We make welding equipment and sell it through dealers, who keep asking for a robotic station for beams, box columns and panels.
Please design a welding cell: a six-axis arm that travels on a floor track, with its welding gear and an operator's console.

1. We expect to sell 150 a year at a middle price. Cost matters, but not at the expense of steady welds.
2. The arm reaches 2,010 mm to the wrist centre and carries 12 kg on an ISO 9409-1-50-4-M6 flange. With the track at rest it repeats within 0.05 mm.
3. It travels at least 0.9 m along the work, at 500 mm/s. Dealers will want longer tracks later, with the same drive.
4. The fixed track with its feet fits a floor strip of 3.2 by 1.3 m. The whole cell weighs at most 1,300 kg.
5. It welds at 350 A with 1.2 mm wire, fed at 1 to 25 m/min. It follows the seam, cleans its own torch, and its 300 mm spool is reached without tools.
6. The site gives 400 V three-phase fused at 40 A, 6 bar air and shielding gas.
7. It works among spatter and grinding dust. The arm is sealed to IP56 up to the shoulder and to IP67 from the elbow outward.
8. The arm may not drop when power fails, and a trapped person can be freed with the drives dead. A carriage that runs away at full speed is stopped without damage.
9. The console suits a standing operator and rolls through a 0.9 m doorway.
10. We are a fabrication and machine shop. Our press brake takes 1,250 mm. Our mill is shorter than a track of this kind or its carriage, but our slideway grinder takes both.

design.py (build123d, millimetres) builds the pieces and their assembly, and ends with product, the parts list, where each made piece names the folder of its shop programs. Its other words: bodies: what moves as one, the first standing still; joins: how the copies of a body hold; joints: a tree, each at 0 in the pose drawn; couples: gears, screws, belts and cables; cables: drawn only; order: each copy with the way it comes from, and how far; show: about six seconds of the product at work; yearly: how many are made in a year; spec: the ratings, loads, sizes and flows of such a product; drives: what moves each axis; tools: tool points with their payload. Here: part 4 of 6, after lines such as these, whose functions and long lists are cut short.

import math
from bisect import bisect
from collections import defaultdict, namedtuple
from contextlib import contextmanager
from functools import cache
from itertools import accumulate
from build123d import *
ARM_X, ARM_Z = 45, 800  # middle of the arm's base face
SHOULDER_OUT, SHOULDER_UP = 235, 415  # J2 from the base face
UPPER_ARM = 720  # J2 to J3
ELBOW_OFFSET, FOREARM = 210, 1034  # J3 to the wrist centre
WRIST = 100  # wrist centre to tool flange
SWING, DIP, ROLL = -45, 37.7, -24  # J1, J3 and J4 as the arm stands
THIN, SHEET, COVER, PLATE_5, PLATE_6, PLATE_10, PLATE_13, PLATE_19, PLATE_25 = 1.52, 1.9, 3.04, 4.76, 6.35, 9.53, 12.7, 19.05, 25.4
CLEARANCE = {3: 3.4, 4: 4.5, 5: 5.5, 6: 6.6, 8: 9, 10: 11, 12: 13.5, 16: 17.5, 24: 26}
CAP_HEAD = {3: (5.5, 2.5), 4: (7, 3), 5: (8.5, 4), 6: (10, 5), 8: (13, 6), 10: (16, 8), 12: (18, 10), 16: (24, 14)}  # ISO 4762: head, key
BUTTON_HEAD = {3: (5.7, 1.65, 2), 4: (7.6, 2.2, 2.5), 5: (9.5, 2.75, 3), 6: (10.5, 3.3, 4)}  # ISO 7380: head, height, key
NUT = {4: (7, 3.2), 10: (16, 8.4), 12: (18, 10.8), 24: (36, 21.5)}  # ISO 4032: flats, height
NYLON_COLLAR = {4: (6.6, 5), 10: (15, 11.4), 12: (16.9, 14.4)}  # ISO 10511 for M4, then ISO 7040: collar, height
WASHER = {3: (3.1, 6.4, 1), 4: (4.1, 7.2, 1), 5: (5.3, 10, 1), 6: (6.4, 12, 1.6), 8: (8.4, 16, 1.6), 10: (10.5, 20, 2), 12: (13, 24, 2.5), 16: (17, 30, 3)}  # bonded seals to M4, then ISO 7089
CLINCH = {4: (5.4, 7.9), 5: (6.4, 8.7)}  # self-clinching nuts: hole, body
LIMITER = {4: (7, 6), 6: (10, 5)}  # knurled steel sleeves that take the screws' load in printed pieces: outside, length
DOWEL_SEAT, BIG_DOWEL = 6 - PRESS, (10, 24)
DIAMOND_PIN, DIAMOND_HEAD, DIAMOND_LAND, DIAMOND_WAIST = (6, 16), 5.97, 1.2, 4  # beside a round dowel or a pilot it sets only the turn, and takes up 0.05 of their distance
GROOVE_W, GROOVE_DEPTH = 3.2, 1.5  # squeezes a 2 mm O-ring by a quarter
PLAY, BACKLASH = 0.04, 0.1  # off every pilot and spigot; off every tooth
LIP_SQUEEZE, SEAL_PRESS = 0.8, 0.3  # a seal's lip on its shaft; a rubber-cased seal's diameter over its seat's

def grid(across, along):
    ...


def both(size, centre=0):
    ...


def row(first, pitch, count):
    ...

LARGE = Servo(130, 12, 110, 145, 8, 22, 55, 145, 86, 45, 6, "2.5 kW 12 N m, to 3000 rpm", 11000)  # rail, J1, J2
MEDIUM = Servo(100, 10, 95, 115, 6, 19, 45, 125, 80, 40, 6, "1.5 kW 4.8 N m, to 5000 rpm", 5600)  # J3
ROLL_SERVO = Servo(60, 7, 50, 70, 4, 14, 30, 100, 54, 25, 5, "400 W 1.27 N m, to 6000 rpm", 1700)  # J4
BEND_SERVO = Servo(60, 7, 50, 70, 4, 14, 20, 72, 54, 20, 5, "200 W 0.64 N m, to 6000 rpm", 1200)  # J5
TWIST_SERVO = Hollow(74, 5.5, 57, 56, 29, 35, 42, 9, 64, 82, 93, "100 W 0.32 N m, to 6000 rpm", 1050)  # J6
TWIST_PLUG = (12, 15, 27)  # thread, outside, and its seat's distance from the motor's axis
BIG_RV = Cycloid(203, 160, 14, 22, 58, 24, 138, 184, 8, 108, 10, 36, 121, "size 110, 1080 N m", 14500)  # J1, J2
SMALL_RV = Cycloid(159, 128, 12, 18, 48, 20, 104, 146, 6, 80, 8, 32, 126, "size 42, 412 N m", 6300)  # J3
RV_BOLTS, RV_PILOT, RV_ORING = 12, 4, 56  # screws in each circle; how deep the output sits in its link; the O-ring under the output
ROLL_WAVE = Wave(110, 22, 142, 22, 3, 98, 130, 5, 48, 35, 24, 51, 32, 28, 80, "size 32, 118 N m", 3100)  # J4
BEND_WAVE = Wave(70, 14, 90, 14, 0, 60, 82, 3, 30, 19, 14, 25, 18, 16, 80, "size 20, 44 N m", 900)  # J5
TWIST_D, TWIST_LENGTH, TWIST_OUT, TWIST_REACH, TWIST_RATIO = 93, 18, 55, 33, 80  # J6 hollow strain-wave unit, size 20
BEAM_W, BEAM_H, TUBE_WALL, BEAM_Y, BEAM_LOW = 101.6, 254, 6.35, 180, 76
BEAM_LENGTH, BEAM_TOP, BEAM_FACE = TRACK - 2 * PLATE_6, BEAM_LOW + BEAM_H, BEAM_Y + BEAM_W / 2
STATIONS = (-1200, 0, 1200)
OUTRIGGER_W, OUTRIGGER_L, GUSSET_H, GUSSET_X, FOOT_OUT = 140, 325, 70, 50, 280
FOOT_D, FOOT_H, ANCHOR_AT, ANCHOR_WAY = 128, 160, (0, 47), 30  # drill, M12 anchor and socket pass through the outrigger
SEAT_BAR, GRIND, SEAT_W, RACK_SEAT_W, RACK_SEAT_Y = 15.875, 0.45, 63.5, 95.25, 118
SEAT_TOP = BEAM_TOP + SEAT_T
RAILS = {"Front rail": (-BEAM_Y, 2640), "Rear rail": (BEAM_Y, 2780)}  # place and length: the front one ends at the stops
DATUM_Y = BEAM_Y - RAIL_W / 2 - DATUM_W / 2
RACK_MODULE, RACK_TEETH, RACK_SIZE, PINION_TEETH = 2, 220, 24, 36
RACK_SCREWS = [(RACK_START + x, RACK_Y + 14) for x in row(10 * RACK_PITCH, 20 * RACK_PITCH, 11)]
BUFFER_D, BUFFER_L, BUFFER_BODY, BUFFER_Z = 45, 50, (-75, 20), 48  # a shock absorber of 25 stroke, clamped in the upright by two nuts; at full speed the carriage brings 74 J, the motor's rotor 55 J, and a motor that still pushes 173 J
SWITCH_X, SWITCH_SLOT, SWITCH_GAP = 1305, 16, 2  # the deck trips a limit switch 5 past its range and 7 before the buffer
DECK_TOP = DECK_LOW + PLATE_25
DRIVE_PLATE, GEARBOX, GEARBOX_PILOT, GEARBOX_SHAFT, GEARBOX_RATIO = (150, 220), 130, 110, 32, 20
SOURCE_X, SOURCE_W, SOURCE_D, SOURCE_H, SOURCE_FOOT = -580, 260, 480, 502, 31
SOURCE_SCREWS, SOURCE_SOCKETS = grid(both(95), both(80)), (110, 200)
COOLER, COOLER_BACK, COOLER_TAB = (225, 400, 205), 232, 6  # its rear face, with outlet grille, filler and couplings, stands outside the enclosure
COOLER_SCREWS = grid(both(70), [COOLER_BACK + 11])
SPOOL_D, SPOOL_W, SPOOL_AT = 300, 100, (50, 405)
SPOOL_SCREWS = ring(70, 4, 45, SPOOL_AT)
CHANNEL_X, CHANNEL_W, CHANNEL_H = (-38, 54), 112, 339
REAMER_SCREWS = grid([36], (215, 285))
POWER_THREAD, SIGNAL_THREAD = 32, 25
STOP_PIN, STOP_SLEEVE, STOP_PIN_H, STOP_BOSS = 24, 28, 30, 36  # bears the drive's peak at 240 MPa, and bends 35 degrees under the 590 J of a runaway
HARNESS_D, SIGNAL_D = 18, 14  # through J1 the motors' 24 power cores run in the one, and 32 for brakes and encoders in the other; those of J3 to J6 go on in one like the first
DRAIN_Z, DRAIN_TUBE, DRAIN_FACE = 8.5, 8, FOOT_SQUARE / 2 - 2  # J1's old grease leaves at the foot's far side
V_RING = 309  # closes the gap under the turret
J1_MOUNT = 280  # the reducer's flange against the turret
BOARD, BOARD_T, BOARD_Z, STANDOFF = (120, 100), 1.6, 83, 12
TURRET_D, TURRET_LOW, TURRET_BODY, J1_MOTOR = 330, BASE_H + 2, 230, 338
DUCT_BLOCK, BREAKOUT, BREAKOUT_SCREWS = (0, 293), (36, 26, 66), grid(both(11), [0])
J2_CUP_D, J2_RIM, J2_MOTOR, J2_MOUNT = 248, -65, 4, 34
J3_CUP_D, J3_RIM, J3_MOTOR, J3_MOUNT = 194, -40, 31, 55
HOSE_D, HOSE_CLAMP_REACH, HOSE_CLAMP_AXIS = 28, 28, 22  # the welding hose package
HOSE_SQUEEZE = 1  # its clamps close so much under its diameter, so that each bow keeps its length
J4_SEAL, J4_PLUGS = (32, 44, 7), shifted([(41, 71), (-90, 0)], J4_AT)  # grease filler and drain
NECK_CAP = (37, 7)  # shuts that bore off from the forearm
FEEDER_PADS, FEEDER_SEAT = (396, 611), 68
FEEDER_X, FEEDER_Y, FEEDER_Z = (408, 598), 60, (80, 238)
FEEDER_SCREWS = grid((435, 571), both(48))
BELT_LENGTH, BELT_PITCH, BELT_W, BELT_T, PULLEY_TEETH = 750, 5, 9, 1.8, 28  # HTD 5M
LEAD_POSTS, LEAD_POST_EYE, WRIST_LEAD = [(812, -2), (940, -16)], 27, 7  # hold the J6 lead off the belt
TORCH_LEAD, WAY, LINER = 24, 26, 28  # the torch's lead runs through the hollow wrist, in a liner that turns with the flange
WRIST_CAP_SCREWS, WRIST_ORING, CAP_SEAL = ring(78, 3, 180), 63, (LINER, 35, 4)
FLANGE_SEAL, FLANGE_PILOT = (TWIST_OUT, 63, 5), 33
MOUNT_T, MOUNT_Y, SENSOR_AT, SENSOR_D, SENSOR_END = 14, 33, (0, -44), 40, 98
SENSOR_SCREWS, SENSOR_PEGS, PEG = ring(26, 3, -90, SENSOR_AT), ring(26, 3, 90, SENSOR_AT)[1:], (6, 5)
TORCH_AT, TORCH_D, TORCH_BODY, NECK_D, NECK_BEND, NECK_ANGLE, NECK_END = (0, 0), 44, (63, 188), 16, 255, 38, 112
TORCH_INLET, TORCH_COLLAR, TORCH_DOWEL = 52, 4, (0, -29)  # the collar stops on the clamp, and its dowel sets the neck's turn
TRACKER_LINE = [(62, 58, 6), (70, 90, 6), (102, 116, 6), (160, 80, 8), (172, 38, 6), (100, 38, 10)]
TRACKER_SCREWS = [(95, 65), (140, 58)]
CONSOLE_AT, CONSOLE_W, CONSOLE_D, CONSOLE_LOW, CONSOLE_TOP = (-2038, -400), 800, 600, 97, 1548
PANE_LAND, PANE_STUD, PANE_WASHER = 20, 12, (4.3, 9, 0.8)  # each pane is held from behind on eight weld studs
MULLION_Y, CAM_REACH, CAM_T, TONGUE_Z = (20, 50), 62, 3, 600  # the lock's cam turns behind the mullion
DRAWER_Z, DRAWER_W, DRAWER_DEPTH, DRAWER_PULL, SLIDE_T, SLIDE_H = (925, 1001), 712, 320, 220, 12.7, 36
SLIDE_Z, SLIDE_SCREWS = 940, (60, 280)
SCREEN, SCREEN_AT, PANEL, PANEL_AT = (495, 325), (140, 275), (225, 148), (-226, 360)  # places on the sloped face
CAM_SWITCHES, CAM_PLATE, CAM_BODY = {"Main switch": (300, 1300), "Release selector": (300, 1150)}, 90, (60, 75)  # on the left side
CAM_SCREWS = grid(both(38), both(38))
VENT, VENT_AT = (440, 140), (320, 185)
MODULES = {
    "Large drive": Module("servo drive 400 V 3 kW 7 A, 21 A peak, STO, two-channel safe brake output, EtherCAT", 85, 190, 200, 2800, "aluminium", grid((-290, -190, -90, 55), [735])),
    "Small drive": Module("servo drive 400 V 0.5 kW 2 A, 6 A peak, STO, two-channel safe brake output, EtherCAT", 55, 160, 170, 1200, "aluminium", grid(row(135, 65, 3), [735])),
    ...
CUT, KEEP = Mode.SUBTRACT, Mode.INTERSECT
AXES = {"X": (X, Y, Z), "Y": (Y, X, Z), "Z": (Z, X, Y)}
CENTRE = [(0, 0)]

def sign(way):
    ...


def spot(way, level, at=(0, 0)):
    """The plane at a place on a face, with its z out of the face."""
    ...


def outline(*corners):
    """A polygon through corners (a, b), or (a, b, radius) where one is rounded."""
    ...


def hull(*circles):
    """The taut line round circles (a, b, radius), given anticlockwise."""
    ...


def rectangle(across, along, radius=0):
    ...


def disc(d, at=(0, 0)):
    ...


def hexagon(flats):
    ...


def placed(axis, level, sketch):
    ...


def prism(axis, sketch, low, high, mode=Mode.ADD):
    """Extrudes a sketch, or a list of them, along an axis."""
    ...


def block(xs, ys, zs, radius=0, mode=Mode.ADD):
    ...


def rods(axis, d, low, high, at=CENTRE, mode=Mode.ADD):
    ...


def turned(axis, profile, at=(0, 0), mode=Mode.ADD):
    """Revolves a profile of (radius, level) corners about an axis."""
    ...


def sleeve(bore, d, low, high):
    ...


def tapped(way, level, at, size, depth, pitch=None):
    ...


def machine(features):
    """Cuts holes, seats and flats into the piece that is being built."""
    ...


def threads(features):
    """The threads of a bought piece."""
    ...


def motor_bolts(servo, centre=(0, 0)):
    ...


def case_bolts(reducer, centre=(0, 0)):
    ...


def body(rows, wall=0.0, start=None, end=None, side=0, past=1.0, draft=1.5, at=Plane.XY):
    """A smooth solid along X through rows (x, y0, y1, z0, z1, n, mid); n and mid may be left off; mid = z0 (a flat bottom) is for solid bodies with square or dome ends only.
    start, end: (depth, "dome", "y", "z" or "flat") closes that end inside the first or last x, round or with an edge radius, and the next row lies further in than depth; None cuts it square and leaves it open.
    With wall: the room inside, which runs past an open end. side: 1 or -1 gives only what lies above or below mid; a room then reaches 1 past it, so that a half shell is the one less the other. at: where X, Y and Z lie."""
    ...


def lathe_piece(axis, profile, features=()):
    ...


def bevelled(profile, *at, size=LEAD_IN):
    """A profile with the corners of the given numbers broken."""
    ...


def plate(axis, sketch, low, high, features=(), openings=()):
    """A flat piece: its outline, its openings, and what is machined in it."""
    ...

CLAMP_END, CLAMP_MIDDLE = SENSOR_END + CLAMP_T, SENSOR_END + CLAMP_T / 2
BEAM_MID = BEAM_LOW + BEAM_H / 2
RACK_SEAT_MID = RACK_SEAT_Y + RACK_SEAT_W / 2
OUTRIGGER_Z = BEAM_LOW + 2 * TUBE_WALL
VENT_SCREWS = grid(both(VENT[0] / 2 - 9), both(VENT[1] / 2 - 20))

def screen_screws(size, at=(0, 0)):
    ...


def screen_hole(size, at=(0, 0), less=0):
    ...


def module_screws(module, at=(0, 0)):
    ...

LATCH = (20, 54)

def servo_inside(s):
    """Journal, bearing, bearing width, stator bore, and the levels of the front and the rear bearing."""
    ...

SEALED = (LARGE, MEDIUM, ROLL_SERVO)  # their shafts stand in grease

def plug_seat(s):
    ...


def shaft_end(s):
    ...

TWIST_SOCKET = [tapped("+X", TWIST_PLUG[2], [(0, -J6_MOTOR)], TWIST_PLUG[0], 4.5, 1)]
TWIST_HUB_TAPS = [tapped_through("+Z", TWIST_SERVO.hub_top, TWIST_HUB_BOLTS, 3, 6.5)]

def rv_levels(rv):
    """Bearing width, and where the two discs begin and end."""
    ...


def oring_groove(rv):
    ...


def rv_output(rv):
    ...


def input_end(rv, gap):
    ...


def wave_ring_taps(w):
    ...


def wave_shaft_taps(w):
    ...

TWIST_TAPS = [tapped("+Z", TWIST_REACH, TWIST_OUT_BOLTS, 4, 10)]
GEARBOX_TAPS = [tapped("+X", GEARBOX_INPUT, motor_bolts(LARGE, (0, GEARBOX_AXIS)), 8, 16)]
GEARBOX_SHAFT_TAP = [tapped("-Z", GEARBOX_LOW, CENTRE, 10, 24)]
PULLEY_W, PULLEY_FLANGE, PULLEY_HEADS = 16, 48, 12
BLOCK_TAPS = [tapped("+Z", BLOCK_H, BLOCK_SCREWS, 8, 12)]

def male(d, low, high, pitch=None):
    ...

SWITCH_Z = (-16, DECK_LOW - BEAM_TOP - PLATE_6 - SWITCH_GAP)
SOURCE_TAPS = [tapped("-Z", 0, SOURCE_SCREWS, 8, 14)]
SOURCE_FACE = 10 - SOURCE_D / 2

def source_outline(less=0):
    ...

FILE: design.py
def make_power_source():
    face = SOURCE_FACE
    with BuildPart() as part:
        prism("Y", source_outline(2), face, SOURCE_D / 2)
        for x in both(95):
            block(both(24, x), (face + 10, SOURCE_D / 2 - 10), (0, SOURCE_FOOT + 2), 6)
        prism("Y", outline((-112, 458), (-112, 330), (-55, 300), (55, 300), (112, 330), (112, 458)), face, face + 10, CUT)  # control panel
        prism("Y", [rectangle(both(4, x), (50, 270), 3) for x in row(-36, 18, 5)], face, face + 12, CUT)  # air intake
        rods("Y", 20, face, face + 10, [(-80, 420)])
        rods("Y", 30, face - 8, face, grid(both(92), (108, 198)))  # sockets
        rods("Y", 14, face - 8, face + 10, grid(both(92), (108, 198)), CUT)
        rods("Y", 30, SOURCE_D / 2, SOURCE_D / 2 + 16, grid(both(70), SOURCE_SOCKETS))  # mains, control, work lead and hose package
        for at in ((-72, -150), (72, 150)):  # lifting eyes
            rods("Z", 20, SOURCE_H - 4, SOURCE_H + 6, [(at[0], at[1])])
            prism("X", disc(40, (at[1], SOURCE_H + 22)), *both(4.5, at[0]))
            prism("X", disc(22, (at[1], SOURCE_H + 22)), *both(5, at[0]), CUT)
        machine(SOURCE_TAPS)
    return part.part


def make_source_bezel():
    window = [(64, 72), (118, 90), (118, 284), (104, 290), (64, 262)]
    opening = [(48, 44), (48, 288), (118, 322), (118, 464), (82, 487)]
    mirrored = lambda points: [(-x, z) for x, z in points[::-1]]
    return plate("Y", source_outline(), -SOURCE_D / 2, SOURCE_FACE, openings=[outline(*window), outline(*mirrored(window)), outline(*opening, *mirrored(opening))])


SPOOL_TAPS = [tapped("-X", 0, SPOOL_SCREWS, 6, 10)]


def make_cooler():
    """Draws air in at the front and blows it out at the rear."""
    (w, d, h), back = COOLER, COOLER_BACK
    with BuildPart() as part:
        block(both(w / 2), (back - d, back), (0, h), 4)
        block(both(90), (back - 1, back + 21), (0, COOLER_TAB), 3)
        for low in (back - d, back - 8):
            prism("Y", [rectangle(both(95), both(5, z), 3) for z in row(30, 14, 9)], low, low + 8, CUT)
        rods("Y", 14, back, back + 14, grid((-85, -55), [h - 28]))  # couplings
        rods("Y", 40, back, back + 16, [(10, h - 28)])  # filler
        prism("Y", rectangle(both(4, 50), both(18, h - 28), 3), back - 2, back, CUT)  # level glass
        rods("Z", CLEARANCE[8], 0, COOLER_TAB, COOLER_SCREWS, CUT)
    return part.part


def make_wire_spool():
    low, high, r = 20, 20 + SPOOL_W, SPOOL_D / 2
    with BuildPart() as part:
        turned("X", [(0, 0), (45, 0), (45, 14), (26, 14), (26, low), (r, low), (r, low + 4), (r - 20, low + 4), (r - 20, high - 4), (r, high - 4), (r, high), (34, high), (34, high + 20), (0, high + 20)], SPOOL_AT)
        machine(SPOOL_TAPS)
    return part.part


REAMER_Y = CHANNEL_W / 2 - COVER - 0.02
REAMER_TAPS = [tapped(way, level, REAMER_SCREWS, 6, 12) for way, level in (("+Y", REAMER_Y), ("-Y", -REAMER_Y))]


def make_torch_cleaner():
    """Nozzle clamp and reamer with its air motor, and the wire cutter beside it."""
    with BuildPart() as part:
        block((20, 114), both(REAMER_Y), (196, 275), 3)
        block((20, 62), both(REAMER_Y), (275, CHANNEL_H + 6), 3)
        block((74, 114), both(30), (275, CHANNEL_H), 3)
        turned("Z", [(0, 53), (4, 53), (8, 80), (16, 92), (16, 104), (27, 104), (27, 124), (22, 124), (22, 196), (0, 196)], (86, 0))
        block((114, 124), both(20), (232, 284))
        block((122, 202), both(34), (124, 294), 8)
        rods("Z", 16, 116, 300, [(188, -18), (150, 12)])
        machine(REAMER_TAPS)
    return part.part


FEEDER_LOW = FEEDER_SEAT + PLATE_5
FEEDER_TAPS = [tapped("-Z", FEEDER_LOW, FEEDER_SCREWS, 6, 11)]
FEEDER_INLET, FEEDER_OUTLET = (335, 178), 126


def make_feeder():
    (back, front), (low, top) = FEEDER_X, FEEDER_Z
    with BuildPart() as part:
        prism("Y", rectangle(FEEDER_X, FEEDER_Z, 5), *both(FEEDER_Y))
        for y in both(48):
            block((back + 6, front - 6), both(10, y), (FEEDER_LOW, low))  # insulating feet
        block(both(0.8, front - 12), both(FEEDER_Y + 1), (top - 1.5, top + 1), mode=CUT)  # lid seams
        block((back - 1, front + 1), (-FEEDER_Y - 1, 1.5 - FEEDER_Y), both(0.8, low + 10), mode=CUT)
        for x in (458, 572):
            block(both(13, x), (-FEEDER_Y + 4, -FEEDER_Y + 40), (top, top + 9), 3)  # latches
        turned("Y", [(0, -FEEDER_Y - 6), (9, -FEEDER_Y - 6), (13, -FEEDER_Y), (0, -FEEDER_Y)], (496, 122))
        turned("X", [(0, FEEDER_INLET[0]), (10, FEEDER_INLET[0]), (10, 368), (15, 368), (15, 392), (11, 392), (11, back), (0, back)], (0, FEEDER_INLET[1]))
        rods("X", 18, back - 16, back, [(0, 135)])
        rods("X", 44, front, front + 12, [(0, FEEDER_OUTLET)])
        rods("X", 16, front, front + 7, grid((-28, 0, 28), [195]))
        machine(FEEDER_TAPS)
    return part.part


SENSOR_TAPS = [tapped("-X", MOUNT_T, SENSOR_SCREWS, 5, 10), tapped("+X", SENSOR_END, SENSOR_SCREWS, 5, 12.5)]
SENSOR_SOCKET = (26, -SENSOR_D / 2 - 2, SENSOR_AT[1])


def make_collision_sensor():
    r = SENSOR_D / 2
    with BuildPart() as part:
        turned("X", [(0, MOUNT_T), (r - 1, MOUNT_T), (r - 1, 36), (r - 7, 42), (r - 7, 56), (r, 62), (r, SENSOR_END - 4), (r - 2, SENSOR_END), (0, SENSOR_END)], SENSOR_AT)
        rods("Y", 9, SENSOR_SOCKET[1], 0, [SENSOR_SOCKET[::2]])
        for at in SENSOR_PEGS:
            turned("X", bevelled(sleeve(0, PEG[0] - 0.02, MOUNT_T - PEG[1], SENSOR_END + PEG[1]), 1, 2), at)
        machine(SENSOR_TAPS)
    return part.part


NECK_WAY = Vector(math.cos(math.radians(NECK_ANGLE)), 0, -math.sin(math.radians(NECK_ANGLE)))
TORCH_TIP = Vector(NECK_BEND, *TORCH_AT) + NECK_WAY * NECK_END


def make_torch():
    (back, front), r = TORCH_BODY, (TORCH_D - PLAY) / 2
    start, knee = Vector(front, *TORCH_AT), Vector(NECK_BEND, *TORCH_AT)
    nozzle = Plane(TORCH_TIP, z_dir=-NECK_WAY)
    with BuildPart() as part:
        turned("X", [(0, TORCH_INLET), (LINER / 2, TORCH_INLET), (LINER / 2, back), (r - 5, back), (r - 2, back + 6), (r - 2, SENSOR_END - 4), (r, SENSOR_END - 2), (r, front - 22), (r - 2, front - 20),
                     (r - 2, front - 4), (NECK_D / 2 + 2, front), (0, front)], TORCH_AT)
        prism("X", hull((*TORCH_AT, r + 3), (*TORCH_DOWEL, 5.5)), CLAMP_END, CLAMP_END + TORCH_COLLAR)
        rods("X", 6.02, CLAMP_END, CLAMP_END + TORCH_COLLAR, [TORCH_DOWEL], CUT)
        with BuildLine() as neck:
            FilletPolyline(start, knee, TORCH_TIP - NECK_WAY * 50, radius=40)
        sweep(placed("X", front, disc(NECK_D, TORCH_AT)), neck.wire())
        revolve(nozzle * (Plane.XZ * outline((6, 0), (7.5, 0), (9.5, 14), (9.5, 62), (0, 62), (0, 3), (3, 3), (3, 30), (6, 30))), Axis(TORCH_TIP, NECK_WAY))  # gas nozzle and contact tip
    return part.part


TRACKER_TAPS = [tapped("+Y", MOUNT_Y, TRACKER_SCREWS, 5, 10)]


def make_seam_tracker():
    with BuildPart() as part:
        prism("Y", outline(*TRACKER_LINE), -10, MOUNT_Y)
        chamfer(part.faces().sort_by(Axis.Y)[0].edges(), 3)
        prism("X", rectangle((0, 24), (48, 70), 3), 162, 180, CUT)  # laser and camera window
        machine(TRACKER_TAPS)
    return part.part


# ================================================================ bought: cable fittings
def make_gland(size, bore):
    with BuildPart() as part:
        rods("Z", size, -11, 0)
        prism("Z", hexagon(size + 4), 0, 6)
        turned("Z", [(0, 6), (size / 2 + 1, 6), (size / 2 + 1, 22, 4), (0, 22)])
        rods("Z", bore, -11, 22, mode=CUT)
    return part.part


def make_socket(size):
    with BuildPart() as part:
        rods("Z", size, -12, 0)
        prism("Z", hexagon(size + 5), 0, 5)
        turned("Z", bevelled([(0, 5), (size / 2 + 2, 5), (size / 2 + 2, 26), (size / 2, 26), (size / 2, 52), (0, 52)], 4, size=3))
    return part.part


def make_lock_nut(size):
    return plate("Z", hexagon(size + 6), 0, 5, openings=[disc(size)])


def make_grommet(sheet):
    return lathe_piece("Z", [(9, -sheet - 2), (12.8, -sheet - 2), (12.8, -sheet), (12, -sheet), (12, 0), (15, 0), (14, 2.5), (9, 2.5)])


def make_cable_clamp(d, reach, height, play=1):
    """A cushioned P-clamp: its screw at the origin, its cable along y."""
    with BuildPart() as part:
        block((-8, reach), both(8), (0, 3))
        prism("Y", hull((reach, height, d / 2 + 5), (reach, 4, 4)), -8, 8)
        rods("Y", d + play, -8, 8, [(reach, height)], CUT)
        rods("Z", CLEARANCE[6], 0, 3, mode=CUT)
    return part.part


BREAKOUT_TAPS = [tapped("-Z", 0, BREAKOUT_SCREWS, 4, 10)]


def make_breakout():
    """Keyed connectors at which the harness divides; its metal frame is on the harness's earth core, and earths the cover."""
    with BuildPart() as part:
        block(both(BREAKOUT[0] / 2), both(BREAKOUT[1] / 2), (0, BREAKOUT[2]), 3)
        machine(BREAKOUT_TAPS)
    return part.part


def make_lead_post():
    """Its lead runs along x, and snaps in from above."""
    eye = WRIST_LEAD + 1
    with BuildPart() as part:
        rods("Z", 4, -6, 0)
        prism("Z", hexagon(7), 0, LEAD_POST_EYE - eye / 2 - 1)
        rods("X", eye + 4, -3, 3, [(0, LEAD_POST_EYE)])
        rods("X", eye, -3, 3, [(0, LEAD_POST_EYE)], CUT)
        block((-3, 3), both(WRIST_LEAD / 2 - 1), (LEAD_POST_EYE, LEAD_POST_EYE + eye), mode=CUT)
    return part.part


def make_union(thread, length):
    """Joins the drain's tube to a port."""
    with BuildPart() as part:
        turned("Z", bevelled([(0, -8), (thread / 2, -8), (thread / 2, 0), (6.5, 0), (6.5, length), (0, length)], 4, size=1))
        prism("Z", hexagon(12), 0, 5)
    return part.part


EARTH_LUG = (20, 0, 6)  # where its wire leaves, along +x


def make_earth_point(shank):
    with BuildPart() as part:
        rods("Z", 6, -shank, 14)
        rods("Z", 12, 0, 5)
        block((0, EARTH_LUG[0]), both(3), both(2, EARTH_LUG[2]))
        prism("Z", hexagon(10), 5, 11)
    return part.part


def make_screw_plug(size, length, head):
    with BuildPart() as part:
        rods("Z", size, -length, 0)
        if head:
            rods("Z", size + 4, 0, head)
        prism("Z", hexagon(size / 2), -4, head, CUT)
    return part.part


def make_neck_cap():
    r, width = (NECK_CAP[0] + SEAL_PRESS) / 2, NECK_CAP[1]
    return lathe_piece("Z", bevelled([(0, 0), (r, 0), (r, width), (r - 3, width), (r - 3, 2), (0, 2)], 1))


def make_v_ring():
    """Stretched round the base, with its lip against the turret."""
    r, z = V_RING / 2, TURRET_LOW
    return lathe_piece("Z", [(r, z - 9), (r + 4.5, z - 9), (r + 4.5, z - 4.5), (r + 2, z - 4), (r + 7, z - 0.2), (r + 6.2, z + LIP_SQUEEZE), (r, z - 3.4)])


def make_grease_nipple():
    with BuildPart() as part:
        turned("Z", [(0, -6), (3, -6), (3, 4), (2, 6), (3.2, 9), (2, 12), (0, 12)])
        prism("Z", hexagon(7), 0, 4)
    return part.part


# ================================================================ bought: console
def screen_taps(size):
    return [tapped("-Z", 0, screen_screws(size), 4, 7)]


def screen_window(screen, less=0):
    size, _, rim, *_ = screen
    return rectangle(both(size[0] / 2 - rim - less), both(size[1] / 2 - rim - less))


def make_screen_case(screen):
    size = screen[0]
    with BuildPart() as part:
        block(both(size[0] / 2), both(size[1] / 2), (0, 11), 4)
        prism("Z", screen_hole(size, less=1), -42, 0)
        prism("Z", screen_window(screen), 7.8, 11, CUT)
        machine(screen_taps(size))
    return part.part


def make_screen_tape(screen):
    return plate("Z", screen_window(screen, 1.5), 7.8, 8.8, openings=[screen_window(screen, 9)])


def make_screen_glass(screen):
    return plate("Z", screen_window(screen, 1.5), 8.8, 10.8)


def make_button(head):
    return lathe_piece("Z", [(0, -45), (9.5, -45), (9.5, -14), (11, -14), (11, 0), (14.5, 0), (14.5, 8), (head / 2, 8), (head / 2, 8 + head / 4, 3), (0, 8 + head / 4)])


def make_cam_switch(handle):
    size, depth = CAM_BODY
    with BuildPart() as part:
        block(both(CAM_PLATE / 2), both(CAM_PLATE / 2), (0, 4), 5)
        block(both(size / 2), both(size / 2), (-depth, 0), 4)
        turned("Z", [(0, 4), (handle / 2, 4), (handle / 2 - 2, 16, 2), (0, 16)])
        block(both(handle / 10), both(handle / 2 - 4), (16, 36), 2)
        rods("X", handle / 8, -handle, handle, [(handle / 4, 27)], CUT)  # for a padlock, or the key's ring
        rods("Z", CLEARANCE[4], 0, 4, CAM_SCREWS, CUT)
    return part.part


def make_module(m):
    """An electrical unit on the chassis: its back on z = 0, with a tab at each end."""
    with BuildPart() as part:
        block(both(m.w / 2), both(m.h / 2), (0, m.d), 2)
        block(both(12), both(m.h / 2 + 14), (0, 3), 3)
        for y in both(m.h / 2 - 14):
            block(both(m.w / 2 - 6), both(7, y), (m.d, m.d + 10))  # terminals
        prism("Z", [rectangle(both(m.w / 2 - 10), both(1.5, y)) for y in row(-12, 8, 4)], m.d - 2, m.d, CUT)
        rods("Z", CLEARANCE[4], 0, 3, module_screws(m), CUT)
    return part.part


def make_filter_fan():
    with BuildPart() as part:
        block(both(VENT[0] / 2), both(VENT[1] / 2), (0, 4), 4)
        block(both(VENT[0] / 2 - 21), both(VENT[1] / 2 - 16), (-50, 0), 4)
        prism("Z", [rectangle(both(VENT[0] / 2 - 28), both(2.5, y)) for y in row(-44, 11, 9)], -6, 4, CUT)
        rods("Z", CLEARANCE[4], 0, 4, VENT_SCREWS, CUT)
    return part.part


def make_castor():
    with BuildPart() as part:
        turned("Z", [(0, -16), (30, -16), (30, -4), (24, 0), (6, 0), (6, 20), (0, 20)])
        prism("X", hull((-16, 37.5 - CONSOLE_LOW, 16), (14, -22, 10), (-22, -22, 10)), -9, 9)
        for low in (-36, 9):
            turned("X", [(0, low), (37.5, low, 6), (37.5, low + 27, 6), (0, low + 27)], (-16, 37.5 - CONSOLE_LOW))
    return part.part


def make_eye_bolt():
    with BuildPart() as part:
        turned("Z", [(0, -17), (5, -17), (5, 0), (12.5, 0), (12.5, 4), (5, 8), (0, 8)])
        with Locations(spot("+X", 0, (0, 23))):
            Torus(17.5, 5)
    return part.part


CAM_Y = MULLION_Y[1] + 0.05


def make_door_lock():
    """Snaps into the door with a barb at each end."""
    w, h = LATCH[0] / 2 - 0.15, LATCH[1] / 2 - 0.15
    with BuildPart() as part:
        prism("Y", rectangle(both(w + 3), both(h + 3), 4), -3, 0)
        prism("Y", rectangle(both(w), both(h), 2), 0, 14)
        for end in (-1, 1):
            prism("X", outline((THIN, end * (h - 1)), (THIN, end * (h + 0.75)), (9, end * h), (9, end * (h - 1))), -5, 5)
        rods("Y", 16, 14, CAM_Y - 0.05)
        prism("Y", rectangle(both(w - 3), both(h - 4), 2), -3, 10, CUT)
        rods("Y", 8.1, 10, CAM_Y, mode=CUT)
    return part.part


def make_lock_spindle():
    """Its square head takes the key."""
    with BuildPart() as part:
        prism("Y", rectangle(both(3.5), both(3.5)), 0, 8)
        rods("Y", 12, 8, 9.95)
        rods("Y", 8, 9.95, CAM_Y)
        prism("Y", rectangle(both(2.8), both(2.8)), CAM_Y, CAM_Y + CAM_T + 2)
    return part.part


def make_lock_cam():
    return plate("Y", hull((0, 0, 9), (CAM_REACH - 9, 0, 9)), CAM_Y, CAM_Y + CAM_T, openings=[rectangle(both(2.8), both(2.8))])


KNOB_TAP = [tapped("-Z", 0, CENTRE, 4, 8)]


def make_knob():
    return lathe_piece("Z", [(0, 0), (4.5, 0), (4.5, 10), (7, 12), (7, 18, 2), (0, 18)], KNOB_TAP)


def make_frame_leaf():
    """The hinge's axis is z; the faces of door and frame lie on y = 5, the frame toward +x."""
    with BuildPart() as part:
        turned("Z", [(0, -25), (4.8, -25), (4.8, 0), (2.5, 0), (2.5, 25.03), (4, 25.03), (4, 27), (0, 27)])
        block((0, 14), (2.5, 5), (-25, -1))
    return part.part


def make_door_leaf():
    with BuildPart() as part:
        rods("Z", 9.6, 0.03, 25)
        block((-18, 0), (2.5, 5), (1, 25))
        rods("Z", 5.05, 0, 25, mode=CUT)
    return part.part


SLIDE_Y = (20, DRAWER_DEPTH)
OUTER_SLIDE_TAPS = [tapped(way, sign(way) * SLIDE_H / 2, grid([9.5], SLIDE_SCREWS), 4, 6) for way in ("-Z", "+Z")]
INNER_SLIDE_TAPS = [tapped("-X", 0, grid(SLIDE_SCREWS, [0]), 4, 6.5)]


def make_outer_slide():
    """The drawer's side lies on x = 0."""
    with BuildPart() as part:
        block((2, SLIDE_T + 1.5), SLIDE_Y, both(SLIDE_H / 2))
        block((1, 11.05), (SLIDE_Y[0], SLIDE_Y[1] - 4), both(7.05), mode=CUT)
        block((5, 11.05), (SLIDE_Y[1] - 4 - DRAWER_PULL - 60, SLIDE_Y[1] - 4), both(9.05), mode=CUT)
        machine(OUTER_SLIDE_TAPS)
    return part.part


def make_inner_slide():
    with BuildPart() as part:
        block((0, 11), (SLIDE_Y[0], SLIDE_Y[1] - 4), both(7))
        block((5.05, 11), (SLIDE_Y[1] - 64, SLIDE_Y[1] - 4), both(9))
        machine(INNER_SLIDE_TAPS)
    return part.part


# ================================================================ bought: fasteners
@cache
def make_screw(standard, size, length):
    r, point = size / 2, size / 10
    if standard == "ISO4762":
        d, flats = CAP_HEAD[size]
        top, head = size, [(r, 0), (d / 2, 0), (d / 2, size - point), (d / 2 - point, size)]
    else:
        d, top, flats = BUTTON_HEAD[size]
        head = [(r, 0), (d / 2, 0), (d / 2, top * 0.15), (d * 0.42, top * 0.55), (d * 0.24, top)]
    with BuildPart() as part:
        turned("Z", [(0, -length), (r - point, -length), (r, point - length), *head, (0, top)])
        prism("Z", hexagon(flats * (0.8 if standard == "ISO7380" else 1)), top - size * 0.4, top, CUT)
    return part.part


def make_nut(size, locking=False):
    flats, height = NUT[size]
    with BuildPart() as part:
        prism("Z", hexagon(flats), 0, height)
        turned("Z", bevelled(sleeve(size, flats * 1.16, 0, height), 1, 2, size=flats * 0.08), mode=KEEP)
        if locking:
            turned("Z", bevelled(sleeve(size, NYLON_COLLAR[size][0], height, NYLON_COLLAR[size][1]), 2, size=min(size / 8, 1.1)))
    return part.part


def make_weld_stud():
    return lathe_piece("Z", bevelled([(0, 0), (2.75, 0), (2.75, 1), (2, 1), (2, PANE_STUD), (0, PANE_STUD)], 4, size=0.4))


def make_clinch_nut(size):
    shank, d = CLINCH[size]
    return lathe_piece("Z", [(size / 2, -0.9), (shank / 2, -0.9), (shank / 2, 0), (d / 2, 0), (d / 2, 2), (size / 2, 2)])


def make_washer(bore, d, thickness):
    return lathe_piece("Z", sleeve(bore, d, 0, thickness))


def make_dowel(d, length):
    return lathe_piece("Z", bevelled(sleeve(0, d, 0, length), 1, 2, size=d / 10))


def make_diamond_pin():
    """A round shank, and a head that is relieved along x to two lands."""
    d, length = DIAMOND_PIN
    land, waist = DIAMOND_LAND / 2, DIAMOND_WAIST / 2
    with BuildPart() as part:
        turned("Z", bevelled([(0, 0), (d / 2, 0), (d / 2, length / 2), (DIAMOND_HEAD / 2, length / 2), (DIAMOND_HEAD / 2, length), (0, length)], 1, 4))
        prism("Z", [outline((side * land, -d / 2), (side * d, -d / 2), (side * d, d / 2), (side * land, d / 2), (side * waist, 0)) for side in (-1, 1)], length / 2, length, CUT)
    return part.part


def make_oring(bore):
    with BuildPart() as part:
        Torus(bore / 2 + 1, 1)
    return part.part


def make_spacer():
    return plate("Z", hexagon(5.5), 0, STANDOFF, openings=[disc(3)])


# ================================================================ parts list
ORANGE, BLACK, BLUE, GREY, WHITE = "#e0661e paint", "#222222 paint", "#2a3068 paint", "#6e6e6c paint", "#f6f6f6 paint"
BRIGHT, BLACKED, NYLON, RUBBER = "steel", "blackened steel", "black plastic", "black rubber"
S235, DC01, ALLOY, SHEET_ALLOY, STEEL = "mild steel S235", "steel DC01", "aluminium 6061-T6", "aluminium 5052-H32", "steel"
PIECES = {}


def made(material, finish, *names):
    for name in names:
        PIECES[name] = {"folder": name.lower().replace(" ", "_"), "material": material, "finish": finish}


def bought(name, label, material, finish, grams, tapped_holes=()):
    PIECES[name] = {"bought": label, "material": material, "finish": finish, "grams": round(grams, 1), **({"threads": tapped_holes} if tapped_holes else {})}


made("ductile iron", BLACK, "Base")
made("ductile iron", ORANGE, "Turret")
made("aluminium A356", ORANGE, "Upper arm", "Elbow housing", "Forearm", "Wrist arm")
made(ALLOY, ORANGE, "Gear cover", "Wrist body", "Wrist cap", "Nose ring")
made(ALLOY, BLACK, "Torch clamp")
made("phenolic laminate", NYLON, "Torch mount")
made("steel C45", BLACKED, "Tool flange")
made("alloy steel 42CrMo4", BRIGHT, "Rail pinion", "Roll pinion", "Roll wheel")
made("PA12", ORANGE, "Cable hood")
made("PA12", NYLON, "Pinion guard")
made(SHEET_ALLOY, ORANGE, "Duct cover", "Junction cover", "Belt cover", "Shoulder cover", "Elbow cover", "Window cover", "Feeder plate", "Tracker bracket")
made(SHEET_ALLOY, BLACK, "Box cover")
made(S235, "zinc steel", "Motor plate", "Drive plate")
made(S235, WHITE, "Chassis", "Mullion", "Door stop")
made("rubber NBR", RUBBER, "Box gasket", "Duct gasket", "Junction gasket", "Belt gasket", "Hood gasket")
made("FR4", "green", "Brake board")
made(S235, BLACK, "Front beam", "Rear beam", "Cross tie", "End plate", "Rail seat", "Rack seat", "Datum strip", "Outrigger", "Gusset", "Switch plate", "End stop", "Stop foot", "Chain tray", "Chain bracket",
     "Pedestal foot", "Pedestal top", "Column", "Rib", "Hose arm", "Hose post")
made(DC01, GREY, "End guard", "Middle guard")
made(S235, BLUE, "Deck", "Block pad", "Striker", "Cleaner foot", "Cleaner post", "Cleaner shelf", "Cleaner channel")
made(DC01, BLUE, "Low hood", "Low front", "Low back", "Spool side", "Notched side", "Tall front", "Tall back", "Spool door", "Hopper", "Hopper end")
made(DC01, WHITE, "Console side", "Switch side", "Console head", "Console front", "Console back", "Left door", "Right door", "Drawer", "Drawer front", "Drawer bearer", "Drawer shelf", "Drawer roof",
     "Door tongue", "Console brace")
made("PC V0", "#565e56 plastic", "Pane")

SERVOS = {LARGE: "Large motor", MEDIUM: "Medium motor", ROLL_SERVO: "Roll motor", BEND_SERVO: "Bend motor", TWIST_SERVO: "Twist motor"}
for s, name in SERVOS.items():
    hollow = s is TWIST_SERVO
    extra = f"{s.bore} mm hollow shaft, " if hollow else "shaft seal, " * (s in SEALED)
    label = f"AC servo motor 400 V {s.rating}, {s.flange} mm flange, with {extra}24 V spring brake and 17-bit multi-turn absolute encoder"
    bought(f"{name} stator", label, STEEL, ORANGE, 0.56 * s.grams, threads(TWIST_SOCKET * hollow))
    bought(f"{name} rotor", label, STEEL, BRIGHT, 0.24 * s.grams, threads(TWIST_HUB_TAPS if hollow else shaft_end(s)))
    bought(f"{name} bearing", label, STEEL, BRIGHT, 0.008 * s.grams)
    bought(f"{name} brake", label, STEEL, BLACKED, 0.12 * s.grams)
    bought(f"{name} encoder", label, "aluminium", ORANGE, 0.05 * s.grams)
    if s in SEALED:
        bought(f"{name} seal", label, "rubber NBR", RUBBER, 4)
    if s in (LARGE, MEDIUM):
        bought(f"{name} plug", label, "zinc", ORANGE, 110)
bought("Twist motor plug", "keyed hybrid motor plug M12x1, 12 poles 630 V 8 A", "zinc", "nickel", 14, male(TWIST_PLUG[0], -4, 0, 1))

CYCLOIDS = {BIG_RV: "Large reducer", SMALL_RV: "Small reducer"}
INPUT_GEARS = {"J1": (BIG_RV, LARGE, J1_MOTOR - J1_MOUNT), "J2": (BIG_RV, LARGE, J2_MOUNT - J2_MOTOR), "J3": (SMALL_RV, MEDIUM, J3_MOUNT - J3_MOTOR)}
for rv, name in CYCLOIDS.items():
    label = f"two-stage cycloidal reducer {rv.rating}, {rv.ratio}:1, with angular-contact main bearings"
    bought(f"{name} case", label, STEEL, BLACKED, 0.35 * rv.grams)
    bought(f"{name} carrier", label, STEEL, BRIGHT, 0.39 * rv.grams, threads(rv_output(rv)))
    bought(f"{name} disc", label, STEEL, BRIGHT, 0.085 * rv.grams)
    bought(f"{name} bearing", label, STEEL, BRIGHT, 0.02 * rv.grams)
    bought(f"{name} seal", label, "rubber NBR", RUBBER, 20)
    for joint in (j for j, (reducer, *_) in INPUT_GEARS.items() if reducer is rv):
        bought(f"{joint} input gear", label, STEEL, BRIGHT, 0.04 * rv.grams)
    PIECES[f"{name} O-ring"] = {"bought": f"ORING {oring_groove(rv)[0]}x2"}

WAVES = {ROLL_WAVE: "Roll reducer", BEND_WAVE: "Bend reducer"}
for w, name in WAVES.items():
    label = f"hollow strain wave reducer {w.rating}, {w.ratio}:1, with crossed-roller bearing"
    bought(f"{name} circular spline", label, STEEL, BRIGHT, 0.3 * w.grams, threads(wave_ring_taps(w)))
    bought(f"{name} bearing", label, STEEL, BRIGHT, 0.1 * w.grams)
    bought(f"{name} input bearing", label, STEEL, BRIGHT, 0.03 * w.grams)
    bought(f"{name} flexspline", label, STEEL, ORANGE, 0.39 * w.grams)
    bought(f"{name} wave generator", label, STEEL, BRIGHT, 0.18 * w.grams, threads(wave_shaft_taps(w)))

label = f"hollow strain wave reducer size 20, 44 N m, {TWIST_RATIO}:1, with crossed-roller bearing and {WAY} mm liner"
bought("Twist reducer case", label, STEEL, BRIGHT, 500)
bought("Twist reducer flexspline", label, STEEL, BRIGHT, 420, threads(TWIST_TAPS))
bought("Twist reducer wave generator", label, STEEL, BRIGHT, 65)
label = f"right-angle planetary gearbox size {GEARBOX}, {GEARBOX_RATIO}:1, 250 N m"
bought("Gearbox case", label, STEEL, BLACK, 9000, threads(GEARBOX_TAPS))
bought("Gearbox shaft", label, STEEL, BRIGHT, 3200, threads(GEARBOX_SHAFT_TAP))
bought("Gearbox input", label, STEEL, BRIGHT, 500)
bought("Motor pulley", f"timing pulley HTD 5M, {PULLEY_TEETH} teeth, one flange, keyed 14 mm bore", "aluminium", "aluminium", 55)
bought("Reducer pulley", f"timing pulley HTD 5M, {PULLEY_TEETH} teeth, one flange, face mounted", "aluminium", "aluminium", 48)
bought("Belt", f"timing belt HTD {BELT_LENGTH}-5M-{BELT_W}", "rubber", RUBBER, 28)
bought("Roll seal", "radial shaft seal {}x{}x{} NBR".format(*J4_SEAL), "rubber NBR", RUBBER, 9)
bought("Flange seal", "radial shaft seal {}x{}x{} NBR".format(*FLANGE_SEAL), "rubber NBR", RUBBER, 8)
bought("Cap seal", "radial shaft seal {}x{}x{} NBR".format(*CAP_SEAL), "rubber NBR", RUBBER, 3)
bought("Motor end washer", "shaft end washer 5.5x20x2", STEEL, BLACKED, 5)
bought("Pulley flange", f"loose pulley flange 5.5x{PULLEY_FLANGE}x2", STEEL, BLACKED, 28)
bought("Gearbox end washer", "shaft end washer 11x42x4", STEEL, BLACKED, 40)
bought("V-ring", f"V-ring seal for a {V_RING} mm shaft, NBR", "rubber NBR", RUBBER, 35)
bought("Neck cap", "rubber-cased sealing cap {}x{} NBR".format(*NECK_CAP), "rubber NBR", RUBBER, 9)

bought("Grease plug", "taper screw plug DIN 906 M8x1", STEEL, "zinc steel", 2, male(8, -8, 0, 1))
bought("Drain union", f"push-in union M8x1 for {DRAIN_TUBE} mm tube", "brass", "nickel", 12, male(8, -8, 0, 1))
bought("Drain outlet", f"grease outlet M10x1 with screw cap, for {DRAIN_TUBE} mm tube", "brass", BLACK, 14, male(10, -8, 0, 1))
bought("Blanking plug", "blanking plug M20x1.5 with O-ring, IP68", "PA6", ORANGE, 5, male(20, -9, 0, 1.5))
bought("Breather", "membrane vent plug M20x1.5 with O-ring, IP68", "PA6", NYLON, 6, male(20, -9, 0, 1.5))
PIECES.update({"Output O-ring": {"bought": f"ORING {RV_ORING}x2"}, "Cap O-ring": {"bought": f"ORING {WRIST_ORING}x2"}})
bought("Grease nipple", "grease nipple DIN 71412 M6", STEEL, "zinc steel", 4, male(6, -6, 0))

for name, (_, length) in RAILS.items():
    bought(name, f"profile rail size 35, {length} mm, hardened and ground", STEEL, BLACKED, 6.3 * length)
bought("Guide block", "ball guide block size 35 with scrapers, 49 kN", STEEL, BLACKED, 1450, threads(BLOCK_TAPS))
bought("Rack", f"gear rack module {RACK_MODULE}, 24 x 24, hardened and ground", STEEL, BLACKED, 5500)
bought("Levelling foot", f"bolt-down levelling foot M24 with a {FOOT_D} mm cast plate, 30 kN", STEEL, BLACK, 2400, male(24, 36, FOOT_H))
bought("Track buffer", f"hydraulic shock absorber M{BUFFER_D}x1.5, 25 mm stroke, 400 J, at most 20 kN", STEEL, BLACKED, 1100, male(BUFFER_D, *BUFFER_BODY, 1.5))
bought("Buffer nut", f"lock nut M{BUFFER_D}x1.5", STEEL, BLACKED, 26, [{**male(BUFFER_D, 0, 5, 1.5)[0], "male": False}])
bought("Turret buffer", f"bending stop pin {STOP_PIN} m6 of C45 steel, in a polyurethane sleeve {STOP_SLEEVE} x {STOP_PIN_H}", STEEL, BLACKED, 240)
bought("Limit switch", "inductive proximity switch M12x1, 4 mm range, 24 V, normally closed", "brass", BLACK, 40, male(12, *SWITCH_Z, 1))
bought("Switch nut", "lock nut M12x1", "brass", "nickel", 5, [{**male(12, 0, 5, 1)[0], "male": False}])
bought("Arm plug", "ribbed tube plug for 50.8 mm box section", "HDPE", NYLON, 12)
bought("Post plug", "ribbed tube plug for 31.75 mm tube", "HDPE", NYLON, 5)
bought("Chain end", "energy chain end bracket 50 x 56", "PA6-GF30", NYLON, 70)

label = "inverter MIG/MAG power source 400 V 14 kVA, 350 A, with fan"
bought("Power source", label, STEEL, "#1f2448 paint", 44000, threads(SOURCE_TAPS))
bought("Power source bezel", label, "ABS", "#f0f0f0 plastic", 600)
bought("Water cooler", "torch water cooler 400 V 300 W, for 1.5 kW of heat, with pump, fan, fuse and flow switch", STEEL, BLACK, 16000)
bought("Wire spool", "braked spool holder with a 15 kg D300 spool of 1.2 mm wire", STEEL, "copper", 16500, threads(SPOOL_TAPS))
bought("Torch cleaner", "pneumatic torch cleaner, 6 bar, 24 V: nozzle clamp, reamer, sprayer and wire cutter", "aluminium", BLUE, 7500, threads(REAMER_TAPS))
bought("Wire feeder", "four-roll robot wire feeder 24 V 100 W, 1 to 25 m/min, with gas valve", "aluminium", ORANGE, 7000, threads(FEEDER_TAPS))
bought("Collision sensor", "torch collision sensor, 24 V, normally closed", "aluminium", BLACK, 420, threads(SENSOR_TAPS))
bought("Torch", "water-cooled robot MIG torch 500 A with swivelling rear inlet, keyed collar, neck, liner, contact tip and gas nozzle", "brass", BLACK, 1300)
bought("Seam tracker", "line-laser seam tracker 24 V 10 W, 200 Hz", "aluminium", ORANGE, 650, threads(TRACKER_TAPS))

bought("Motor gland", "cable gland M20x1.5 IP68", "PA6", ORANGE, 14, male(20, -11, 0, 1.5))
bought("Harness gland", "cable gland M25x1.5 IP68", "PA6", ORANGE, 20, male(25, -11, 0, 1.5))
bought("Power socket", "keyed circular socket with plug M32x1.5, 24 poles 630 V 25 A", "zinc", BLACK, 290, male(POWER_THREAD, -12, 0, 1.5))
bought("Signal socket", "keyed circular socket with plug M25x1.5, 32 poles 60 V 5 A", "zinc", BLACK, 190, male(SIGNAL_THREAD, -12, 0, 1.5))
for name, size in (("Gland nut", 25), ("Button nut", 22)):
    bought(name, f"lock nut M{size}x1.5", "PA6", NYLON, 3, [{**male(size, 0, 5, 1.5)[0], "male": False}])
bought("Thin grommet", "rubber grommet 18 x 24 for 1.5 mm sheet", "rubber EPDM", RUBBER, 2)
bought("Grommet", "rubber grommet 18 x 24 for 2 mm sheet", "rubber EPDM", RUBBER, 2)
bought("Cable clamp", f"cushioned P-clamp {HARNESS_D + 1} mm, M6", STEEL, ORANGE, 17)
bought("Signal clamp", f"cushioned P-clamp {SIGNAL_D + 1} mm, M6", STEEL, ORANGE, 14)
bought("Hose clamp", f"cushioned P-clamp {HOSE_D - HOSE_SQUEEZE} mm, M6", STEEL, ORANGE, 30)
bought("Lead post", "snap-in cable clip on a hexagon spacer M4", STEEL, "zinc steel", 8, male(4, -6, 0))
bought("Earth stud", "earth weld stud M6 with toothed washer, ring lug and nut", STEEL, "zinc steel", 12)
bought("Earth screw", "earth terminal M6 with toothed washer, ring lug and nut", STEEL, "zinc steel", 14, male(6, -9, 0))
bought("Breakout", "keyed multi-pole connector block 630 V 25 A in an earthed metal frame", "zinc", "zinc steel", 120, threads(BREAKOUT_TAPS))
bought("Board spacer", f"hexagon spacer M3 x {STANDOFF}", "brass", "brass", 2, [{**male(3, 0, STANDOFF)[0], "male": False}])

SCREENS = {"Main screen": (SCREEN, SCREEN_AT, 24, "19 inch wide touch monitor 24 V 30 W", BLUE, 5200), "Panel screen": (PANEL, PANEL_AT, 6, "7 inch operator panel 24 V 10 W", BLACK, 1100)}
for name, (size, _, _, label, finish, grams) in SCREENS.items():
    bought(name, label, "aluminium", finish, 0.8 * grams, threads(screen_taps(size)))
    bought(f"{name} tape", label, "foam", RUBBER, 3)
    bought(f"{name} glass", label, "glass", "#0a0a0a plastic", 0.2 * grams)
bought("Push button", "22 mm push button 24 V", "PA6", "#f0f0f0 plastic", 30, male(22, -14, 0, 1.5))
bought("Stop button", "22 mm emergency stop button, two normally closed contacts, 24 V", "PA6", "#f0f0f0 plastic", 55, male(22, -14, 0, 1.5))
bought("Main switch", "panel-mounted main isolator 3-pole 400 V 63 A, with padlockable handle", "PA6", "#c0281e plastic", 420)
bought("Release selector", "key-operated cam switch 24 V 10 A, off and seven positions, seven changeover poles", "PA6", NYLON, 380)
bought("Pane stud", f"flanged weld stud M4x{PANE_STUD}", STEEL, BRIGHT, 1.2, male(4, 1, PANE_STUD))
PIECES.update({"Pane washer": {"bought": "ISO7089 M4"}, "Pane nut": {"bought": "ISO10511 M4"}})
for name, m in MODULES.items():
    bought(name, m.label, m.case, "#4a4d52 plastic", m.grams)
bought("Filter fan", "filter fan with louvred grille 24 V 12 W", "ABS", "#f0f0f0 plastic", 1200)
bought("Castor", "braked twin-wheel castor 75 mm, M12 stem, 100 kg", "PA6", NYLON, 520, male(12, 0, 20))
bought("Eye bolt", "lifting eye bolt DIN 580 M10", STEEL, "zinc steel", 110, male(10, -17, 0))
label = "flush snap-in quarter-turn cam lock 20 x 54 with detent and square key"
bought("Door lock", label, "PA6", NYLON, 25)
bought("Lock spindle", label, STEEL, BLACKED, 22)
bought("Lock cam", label, STEEL, BLACKED, 25)
bought("Drawer knob", "knob 14 mm, M4", STEEL, "zinc steel", 12, threads(KNOB_TAP))
for name in ("Frame leaf", "Door leaf"):
    bought(name, "weld-on hinge 50 mm", STEEL, WHITE, 20)
for name in ("Fixed friction leaf", "Moving friction leaf"):
    bought(name, "weld-on torque hinge 50 mm, 1 N m", STEEL, BLUE, 20)
bought("Outer slide", "ball-bearing drawer slide 300 mm with end stops and hold-in detent", STEEL, "zinc steel", 260, threads(OUTER_SLIDE_TAPS))
bought("Inner slide", "ball-bearing drawer slide 300 mm with end stops and hold-in detent", STEEL, "zinc steel", 130, threads(INNER_SLIDE_TAPS))
PIECES.update({"Foot nut": {"bought": "ISO4032 M24", "finish": BLACKED}, "Castor nut": {"bought": "ISO7040 M12"}, "Eye nut": {"bought": "ISO7040 M10"},
               "Long dowel": {"bought": "ISO2338 6x16"}, "Short dowel": {"bought": "ISO2338 6x12"}, "Base dowel": {"bought": "ISO2338 {}x{}".format(*BIG_DOWEL)}})
bought("Diamond pin", "hardened diamond locating pin {}x{}, shank m6, head e7".format(*DIAMOND_PIN), STEEL, BRIGHT, 2.8)
PIECES.update({f"Clinch nut M{size}": {"bought": f"CLINCH M{size}"} for size in CLINCH})
for size, (d, length) in LIMITER.items():
    bought(f"Limiter M{size}", f"knurled compression limiter M{size}, {d} x {length}", STEEL, "zinc steel", 1.5)
for size in WASHER:
    if size > 4:
        PIECES[f"Washer M{size}"] = {"bought": f"ISO7089 M{size}", "finish": BLACKED}
    else:
        bought(f"Washer M{size}", f"bonded seal washer M{size}", STEEL, "zinc steel", 0.2)


# ================================================================ where each piece goes, in the order of assembly
# Cap screws are class 12.9. Every screw on the arm, the carriage and the track is set in threadlocker, which also seals those that open into a grease room.
# Motor flanges, strain-wave rings, the gear cover, the forearm's seam and the nose ring are joined with anaerobic flange sealant. Neither film is drawn
CAP, BUTTON = "ISO4762", "ISO7380"
SCREW_NAMES = {CAP: "Cap screw", BUTTON: "Button screw"}
PLACES, BODIES, JOINS, ORDER = defaultdict(list), defaultdict(list), [], []
benches = [ORDER]


class Frame:
    """Coordinates that are fixed to a body."""

    def __init__(self, body, place=Location()):
        self.body, self.place = body, place

    def at(self, x=0, y=0, z=0, turn=(0, 0, 0)):
        return Frame(self.body, self.place * Pos(x, y, z) * Rot(*turn))

    def on(self, way, level, at=(0, 0), spin=0):
        return Frame(self.body, self.place * spot(way, level, at).location * Rot(0, 0, spin))

    def of(self, body):
        return Frame(body, self.place)

    def point(self, *p):
        return [round(c, 3) for c in (self.place * Pos(*p)).position]

    def way(self, way):
        direction = AXES[way[1]][0] * sign(way) if isinstance(way, str) else Vector(*way).normalized()
        return [round(c, 6) for c in (self.place * Pos(direction)).position - self.place.position]

    def carry(self, name):
        """Places a copy here, and gives its name."""
        PLACES[name].append(self.place)
        BODIES[self.body].append(f"{name}-{len(PLACES[name])}")
        return BODIES[self.body][-1]

    def via(self, x, y, z, way):
        """A point on a cable's way."""
        return [self.body, self.point(x, y, z), self.way(way)]

    def put(self, copies, way, travel, *then):
        """A step: the way in, from the place outward; then come further moves."""
        if any(then):
            benches[-1].append({"put": copies, "path": [[c * length for c in self.way(w)] for w, length in ((way, travel), *then)]})
        else:
            benches[-1].append({"put": copies, "from": self.way(way), "travel": travel})

    def fit(self, name, way="+Z", travel=40, **joins):
        """Places a copy here in a step of its own, joined to others as in weld=[...]."""
        copy = self.carry(name)
        self.put([copy], way, travel)
        JOINS.extend([copy, other, kind] for kind, others in joins.items() for other in others)
        return copy

    def screws(self, standard, size, length, way, level, places, room=0, then=None, washers=False):
        if washers:
            self.put([self.on(way, level, p).carry(f"Washer M{size}") for p in places], way, room + 10, then)
            level += sign(way) * WASHER[size][2]
        name = f"{SCREW_NAMES[standard]} M{size}x{length}"
        PIECES[name] = {"bought": f"{standard} M{size}x{length}", "finish": BLACKED}
        self.put([self.on(way, level, p).carry(name) for p in places], way, length + room + 4, then)

    def clinch_nuts(self, size, way, level, places, sheet):
        nuts = [self.on(way, level, p).carry(f"Clinch nut M{size}") for p in places]
        self.put(nuts, way, 12)
        JOINS.extend([nut, sheet, "press"] for nut in nuts)

    def limiters(self, size, way, level, places, piece, travel):
        sleeves = [self.on(way, level, p).carry(f"Limiter M{size}") for p in places]
        self.put(sleeves, way, travel)
        JOINS.extend([copy, piece, "press"] for copy in sleeves)

    @contextmanager
    def group(self, name, way, travel):
        """What is built aside, and then put in as one."""
        benches.append([])
        yield
        steps = benches.pop()
        steps[0] = {"put": steps[0]["put"]}
        benches[-1].append({"group": name, "steps": steps})
        self.put([f"@{name}"], way, travel)


def lay(frame, name, way, level, thickness, at=(0, 0)):
    """A cover or gasket on a face."""
    natural = {"X": "+X", "Y": "-Y"}[way[1]]
    place = frame.on(natural, level if way == natural else level + sign(way) * thickness, at)
    frame.put([place.carry(name)], way, 12)
    return place


def breakout(frame):
    frame.fit("Breakout")
    frame.screws(BUTTON, 4, 12, "-Z", -COVER, BREAKOUT_SCREWS, washers=True)


def earth_stud(name, frame, on):
    EARTHS[name] = frame
    frame.fit("Earth stud", "+Z", 20, weld=[on])


def big_dowels(frame, places, piece):
    for p in places:
        frame.at(*p, -BIG_DOWEL[1] / 2).fit("Base dowel", press=[piece])


def diamond_pin(frame, way, level, at, mate, piece):
    """Pressed in with its lands across the line to the dowel or pilot that is its mate."""
    turn = math.degrees(math.atan2(mate[1] - at[1], mate[0] - at[0]))
    frame.on(way, level, at, sign(way) * turn).fit("Diamond pin", press=[piece])


def output_oring(frame, way, level, at=(0, 0)):
    frame.on(way, level, at).at(z=-GROOVE_DEPTH / 2).fit("Output O-ring", "+Z", 70)


def drain_plugs(frame, way, level, places, travel):
    frame.put([frame.on(way, level, p).carry("Grease plug") for p in places], way, travel)


def servo(frame, s, rotor, plug_turn=-90):
    """All the parts of a motor, its stator and its rotor first."""
    name, (*_, front, rear) = SERVOS[s], servo_inside(s)
    parts = [frame.carry(f"{name} stator"), frame.of(rotor).carry(f"{name} rotor"), frame.carry(f"{name} brake"), frame.carry(f"{name} encoder")]
    parts += [frame.at(z=level).carry(f"{name} bearing") for level in (front, rear)]
    if s in SEALED:
        parts.append(frame.at(z=-1).carry(f"{name} seal"))
    if s.flange > 60:
        PLUGS[rotor] = frame.on("+X", plug_seat(s)[0], (0, plug_seat(s)[1]), plug_turn)
        parts.append(PLUGS[rotor].carry(f"{name} plug"))
    MOTORS[rotor] = parts[:2]
    frame.put(parts, "-Z", 90)


def bolt_motor(frame, s, length):
    frame.screws(CAP, s.bolt, length, "-Z", -s.plate, motor_bolts(s), s.body + s.cap_length)


def cycloid_joint(joint, case, carrier, case_screw, gear_screw, motor_screw, spin, plug_turn):
    """A cycloidal reducer on its housing, and its motor with the input gear from the other side."""
    rv, s, gap = INPUT_GEARS[joint]
    name, (width, low, high), rotor = CYCLOIDS[rv], rv_levels(rv), f"{joint} rotor"
    with case.group(f"{joint} reducer", "+Z", 90):
        parts = [case.carry(f"{name} case"), carrier.carry(f"{name} carrier"), case.at(z=high + width).carry(f"{name} seal")]
        parts += [case.at(z=level).carry(f"{name} bearing") for level in (low - width, high)]
        parts += [carrier.at(z=level, turn=(0, 0, turn)).carry(f"{name} disc") for level, turn in ((low, 0), ((low + high) / 2, 120))]
        case.put(parts, "+Z", 0)
        case.at(z=oring_groove(rv)[1]).fit(f"{name} O-ring", "-Z", 12)
    case.screws(CAP, rv.case_bolt, case_screw, "+Z", rv.flange, case_bolts(rv), 40)
    motor = case.at(z=-gap, turn=(0, 0, spin))
    with motor.group(f"{joint} motor", "-Z", input_end(rv, gap) + 90):
        servo(motor, s, rotor, plug_turn=plug_turn)
        MESHES[joint] = [motor.of(rotor).fit(f"{joint} input gear", "+Z", s.reach + 5), parts[1]]
        motor.of(rotor).screws(CAP, s.end_screw, gear_screw, "+Z", input_end(rv, gap), CENTRE)
    bolt_motor(motor, s, motor_screw)
    return motor


def wave_unit(joint, w, fixed, output, way):
    name = WAVES[w]
    MESHES[joint] = [fixed.of(f"{joint} wave").carry(f"{name} wave generator"), output.carry(f"{name} flexspline")]
    fixed.put([fixed.carry(f"{name} circular spline"), fixed.at(z=w.ring_length + 2).carry(f"{name} bearing"), fixed.carry(f"{name} input bearing"), *MESHES[joint]], way, 40)


def end_washer(frame, name, level):
    """Holds a pinion or pulley against a small motor's shoulder."""
    frame.at(z=level).fit(name)
    frame.screws(CAP, 5, 12, "+Z", level + 2, CENTRE)


MOTORS, MESHES, PLUGS, EARTHS = {}, {}, {}, {}
track, carriage = Frame("track"), Frame("carriage")
deck, base = carriage.at(z=DECK_TOP), carriage.at(ARM_X, 0, ARM_Z)
turret = base.at(turn=(0, 0, SWING)).of("turret")
upper_arm = turret.at(SHOULDER_OUT, 0, SHOULDER_UP).of("upper arm")
elbow = upper_arm.at(z=UPPER_ARM, turn=(0, DIP, 0)).of("elbow")
forearm = elbow.at(z=ELBOW_OFFSET, turn=(ROLL, 0, 0)).of("forearm")
wrist = forearm.at(FOREARM).of("wrist")
flange = wrist.of("flange")
tool = flange.at(WRIST)
console = track.at(*CONSOLE_AT)
HALF_TURN = (0, 0, 180)

# The track's frame is welded, painted, and stood on its feet.
rear_beam = track.at(0, BEAM_Y, BEAM_MID).fit("Rear beam")
ORDER[0] = {"put": [rear_beam]}
ties = [track.at(x, 0, BEAM_MID).fit("Cross tie", "-Y", 60, weld=[rear_beam]) for x in STATIONS]
front_beam = track.at(0, -BEAM_Y, BEAM_MID).fit("Front beam", "-Y", 60, weld=ties)
track.at(0, -BEAM_Y, BEAM_TOP).fit("Rail seat", weld=[front_beam])
rack_seat = track.at(0, RACK_SEAT_MID, BEAM_TOP).fit("Rack seat", weld=[rear_beam])
track.at(0, DATUM_Y, BEAM_TOP + SEAT_BAR).fit("Datum strip", weld=[rack_seat])
for end in (track, track.at(turn=HALF_TURN)):
    end_plate = end.at(BEAM_LENGTH / 2).fit("End plate", "+X", weld=[front_beam, rear_beam])
    end.at(SWITCH_X, 0, BEAM_TOP).fit("Switch plate", weld=[end_plate])
STANCES = [(side.at(x, -BEAM_FACE, OUTRIGGER_Z), beam) for side, beam in ((track, front_beam), (track.at(turn=HALF_TURN), rear_beam)) for x in STATIONS]
outriggers = []
for stance, beam in STANCES:
    outriggers.append(stance.fit("Outrigger", "-Y", weld=[beam]))
    for x in both(GUSSET_X):
        stance.at(x, 0, PLATE_13).fit("Gusset", (0, -1, 1), weld=[beam, outriggers[-1]])
earth_stud("track", STANCES[4][0].at(0, -70, PLATE_13, (0, 0, -90)), outriggers[4])
for number, (stance, _) in enumerate(STANCES, 1):
    leg = stance.at(0, -FOOT_OUT)
    with leg.group(f"foot {number}", "-Z", FOOT_H - OUTRIGGER_Z + 10):
        leg.at(z=-OUTRIGGER_Z).fit("Levelling foot")
        leg.at(z=-NUT[24][1]).fit("Foot nut", "+Z", 100)
    leg.at(z=PLATE_13).fit("Foot nut", "+Z", 70)

# Rails, rack, blocks, stops and switches. The front rail is set parallel to the rear one, by a dial gauge on a block of that, as its screws are drawn tight.
track.at(z=SEAT_TOP).fit("Rack", "+Z", 50)
track.screws(CAP, 6, 30, "+Z", SEAT_TOP + RACK_SIZE - 7, RACK_SCREWS, 8)
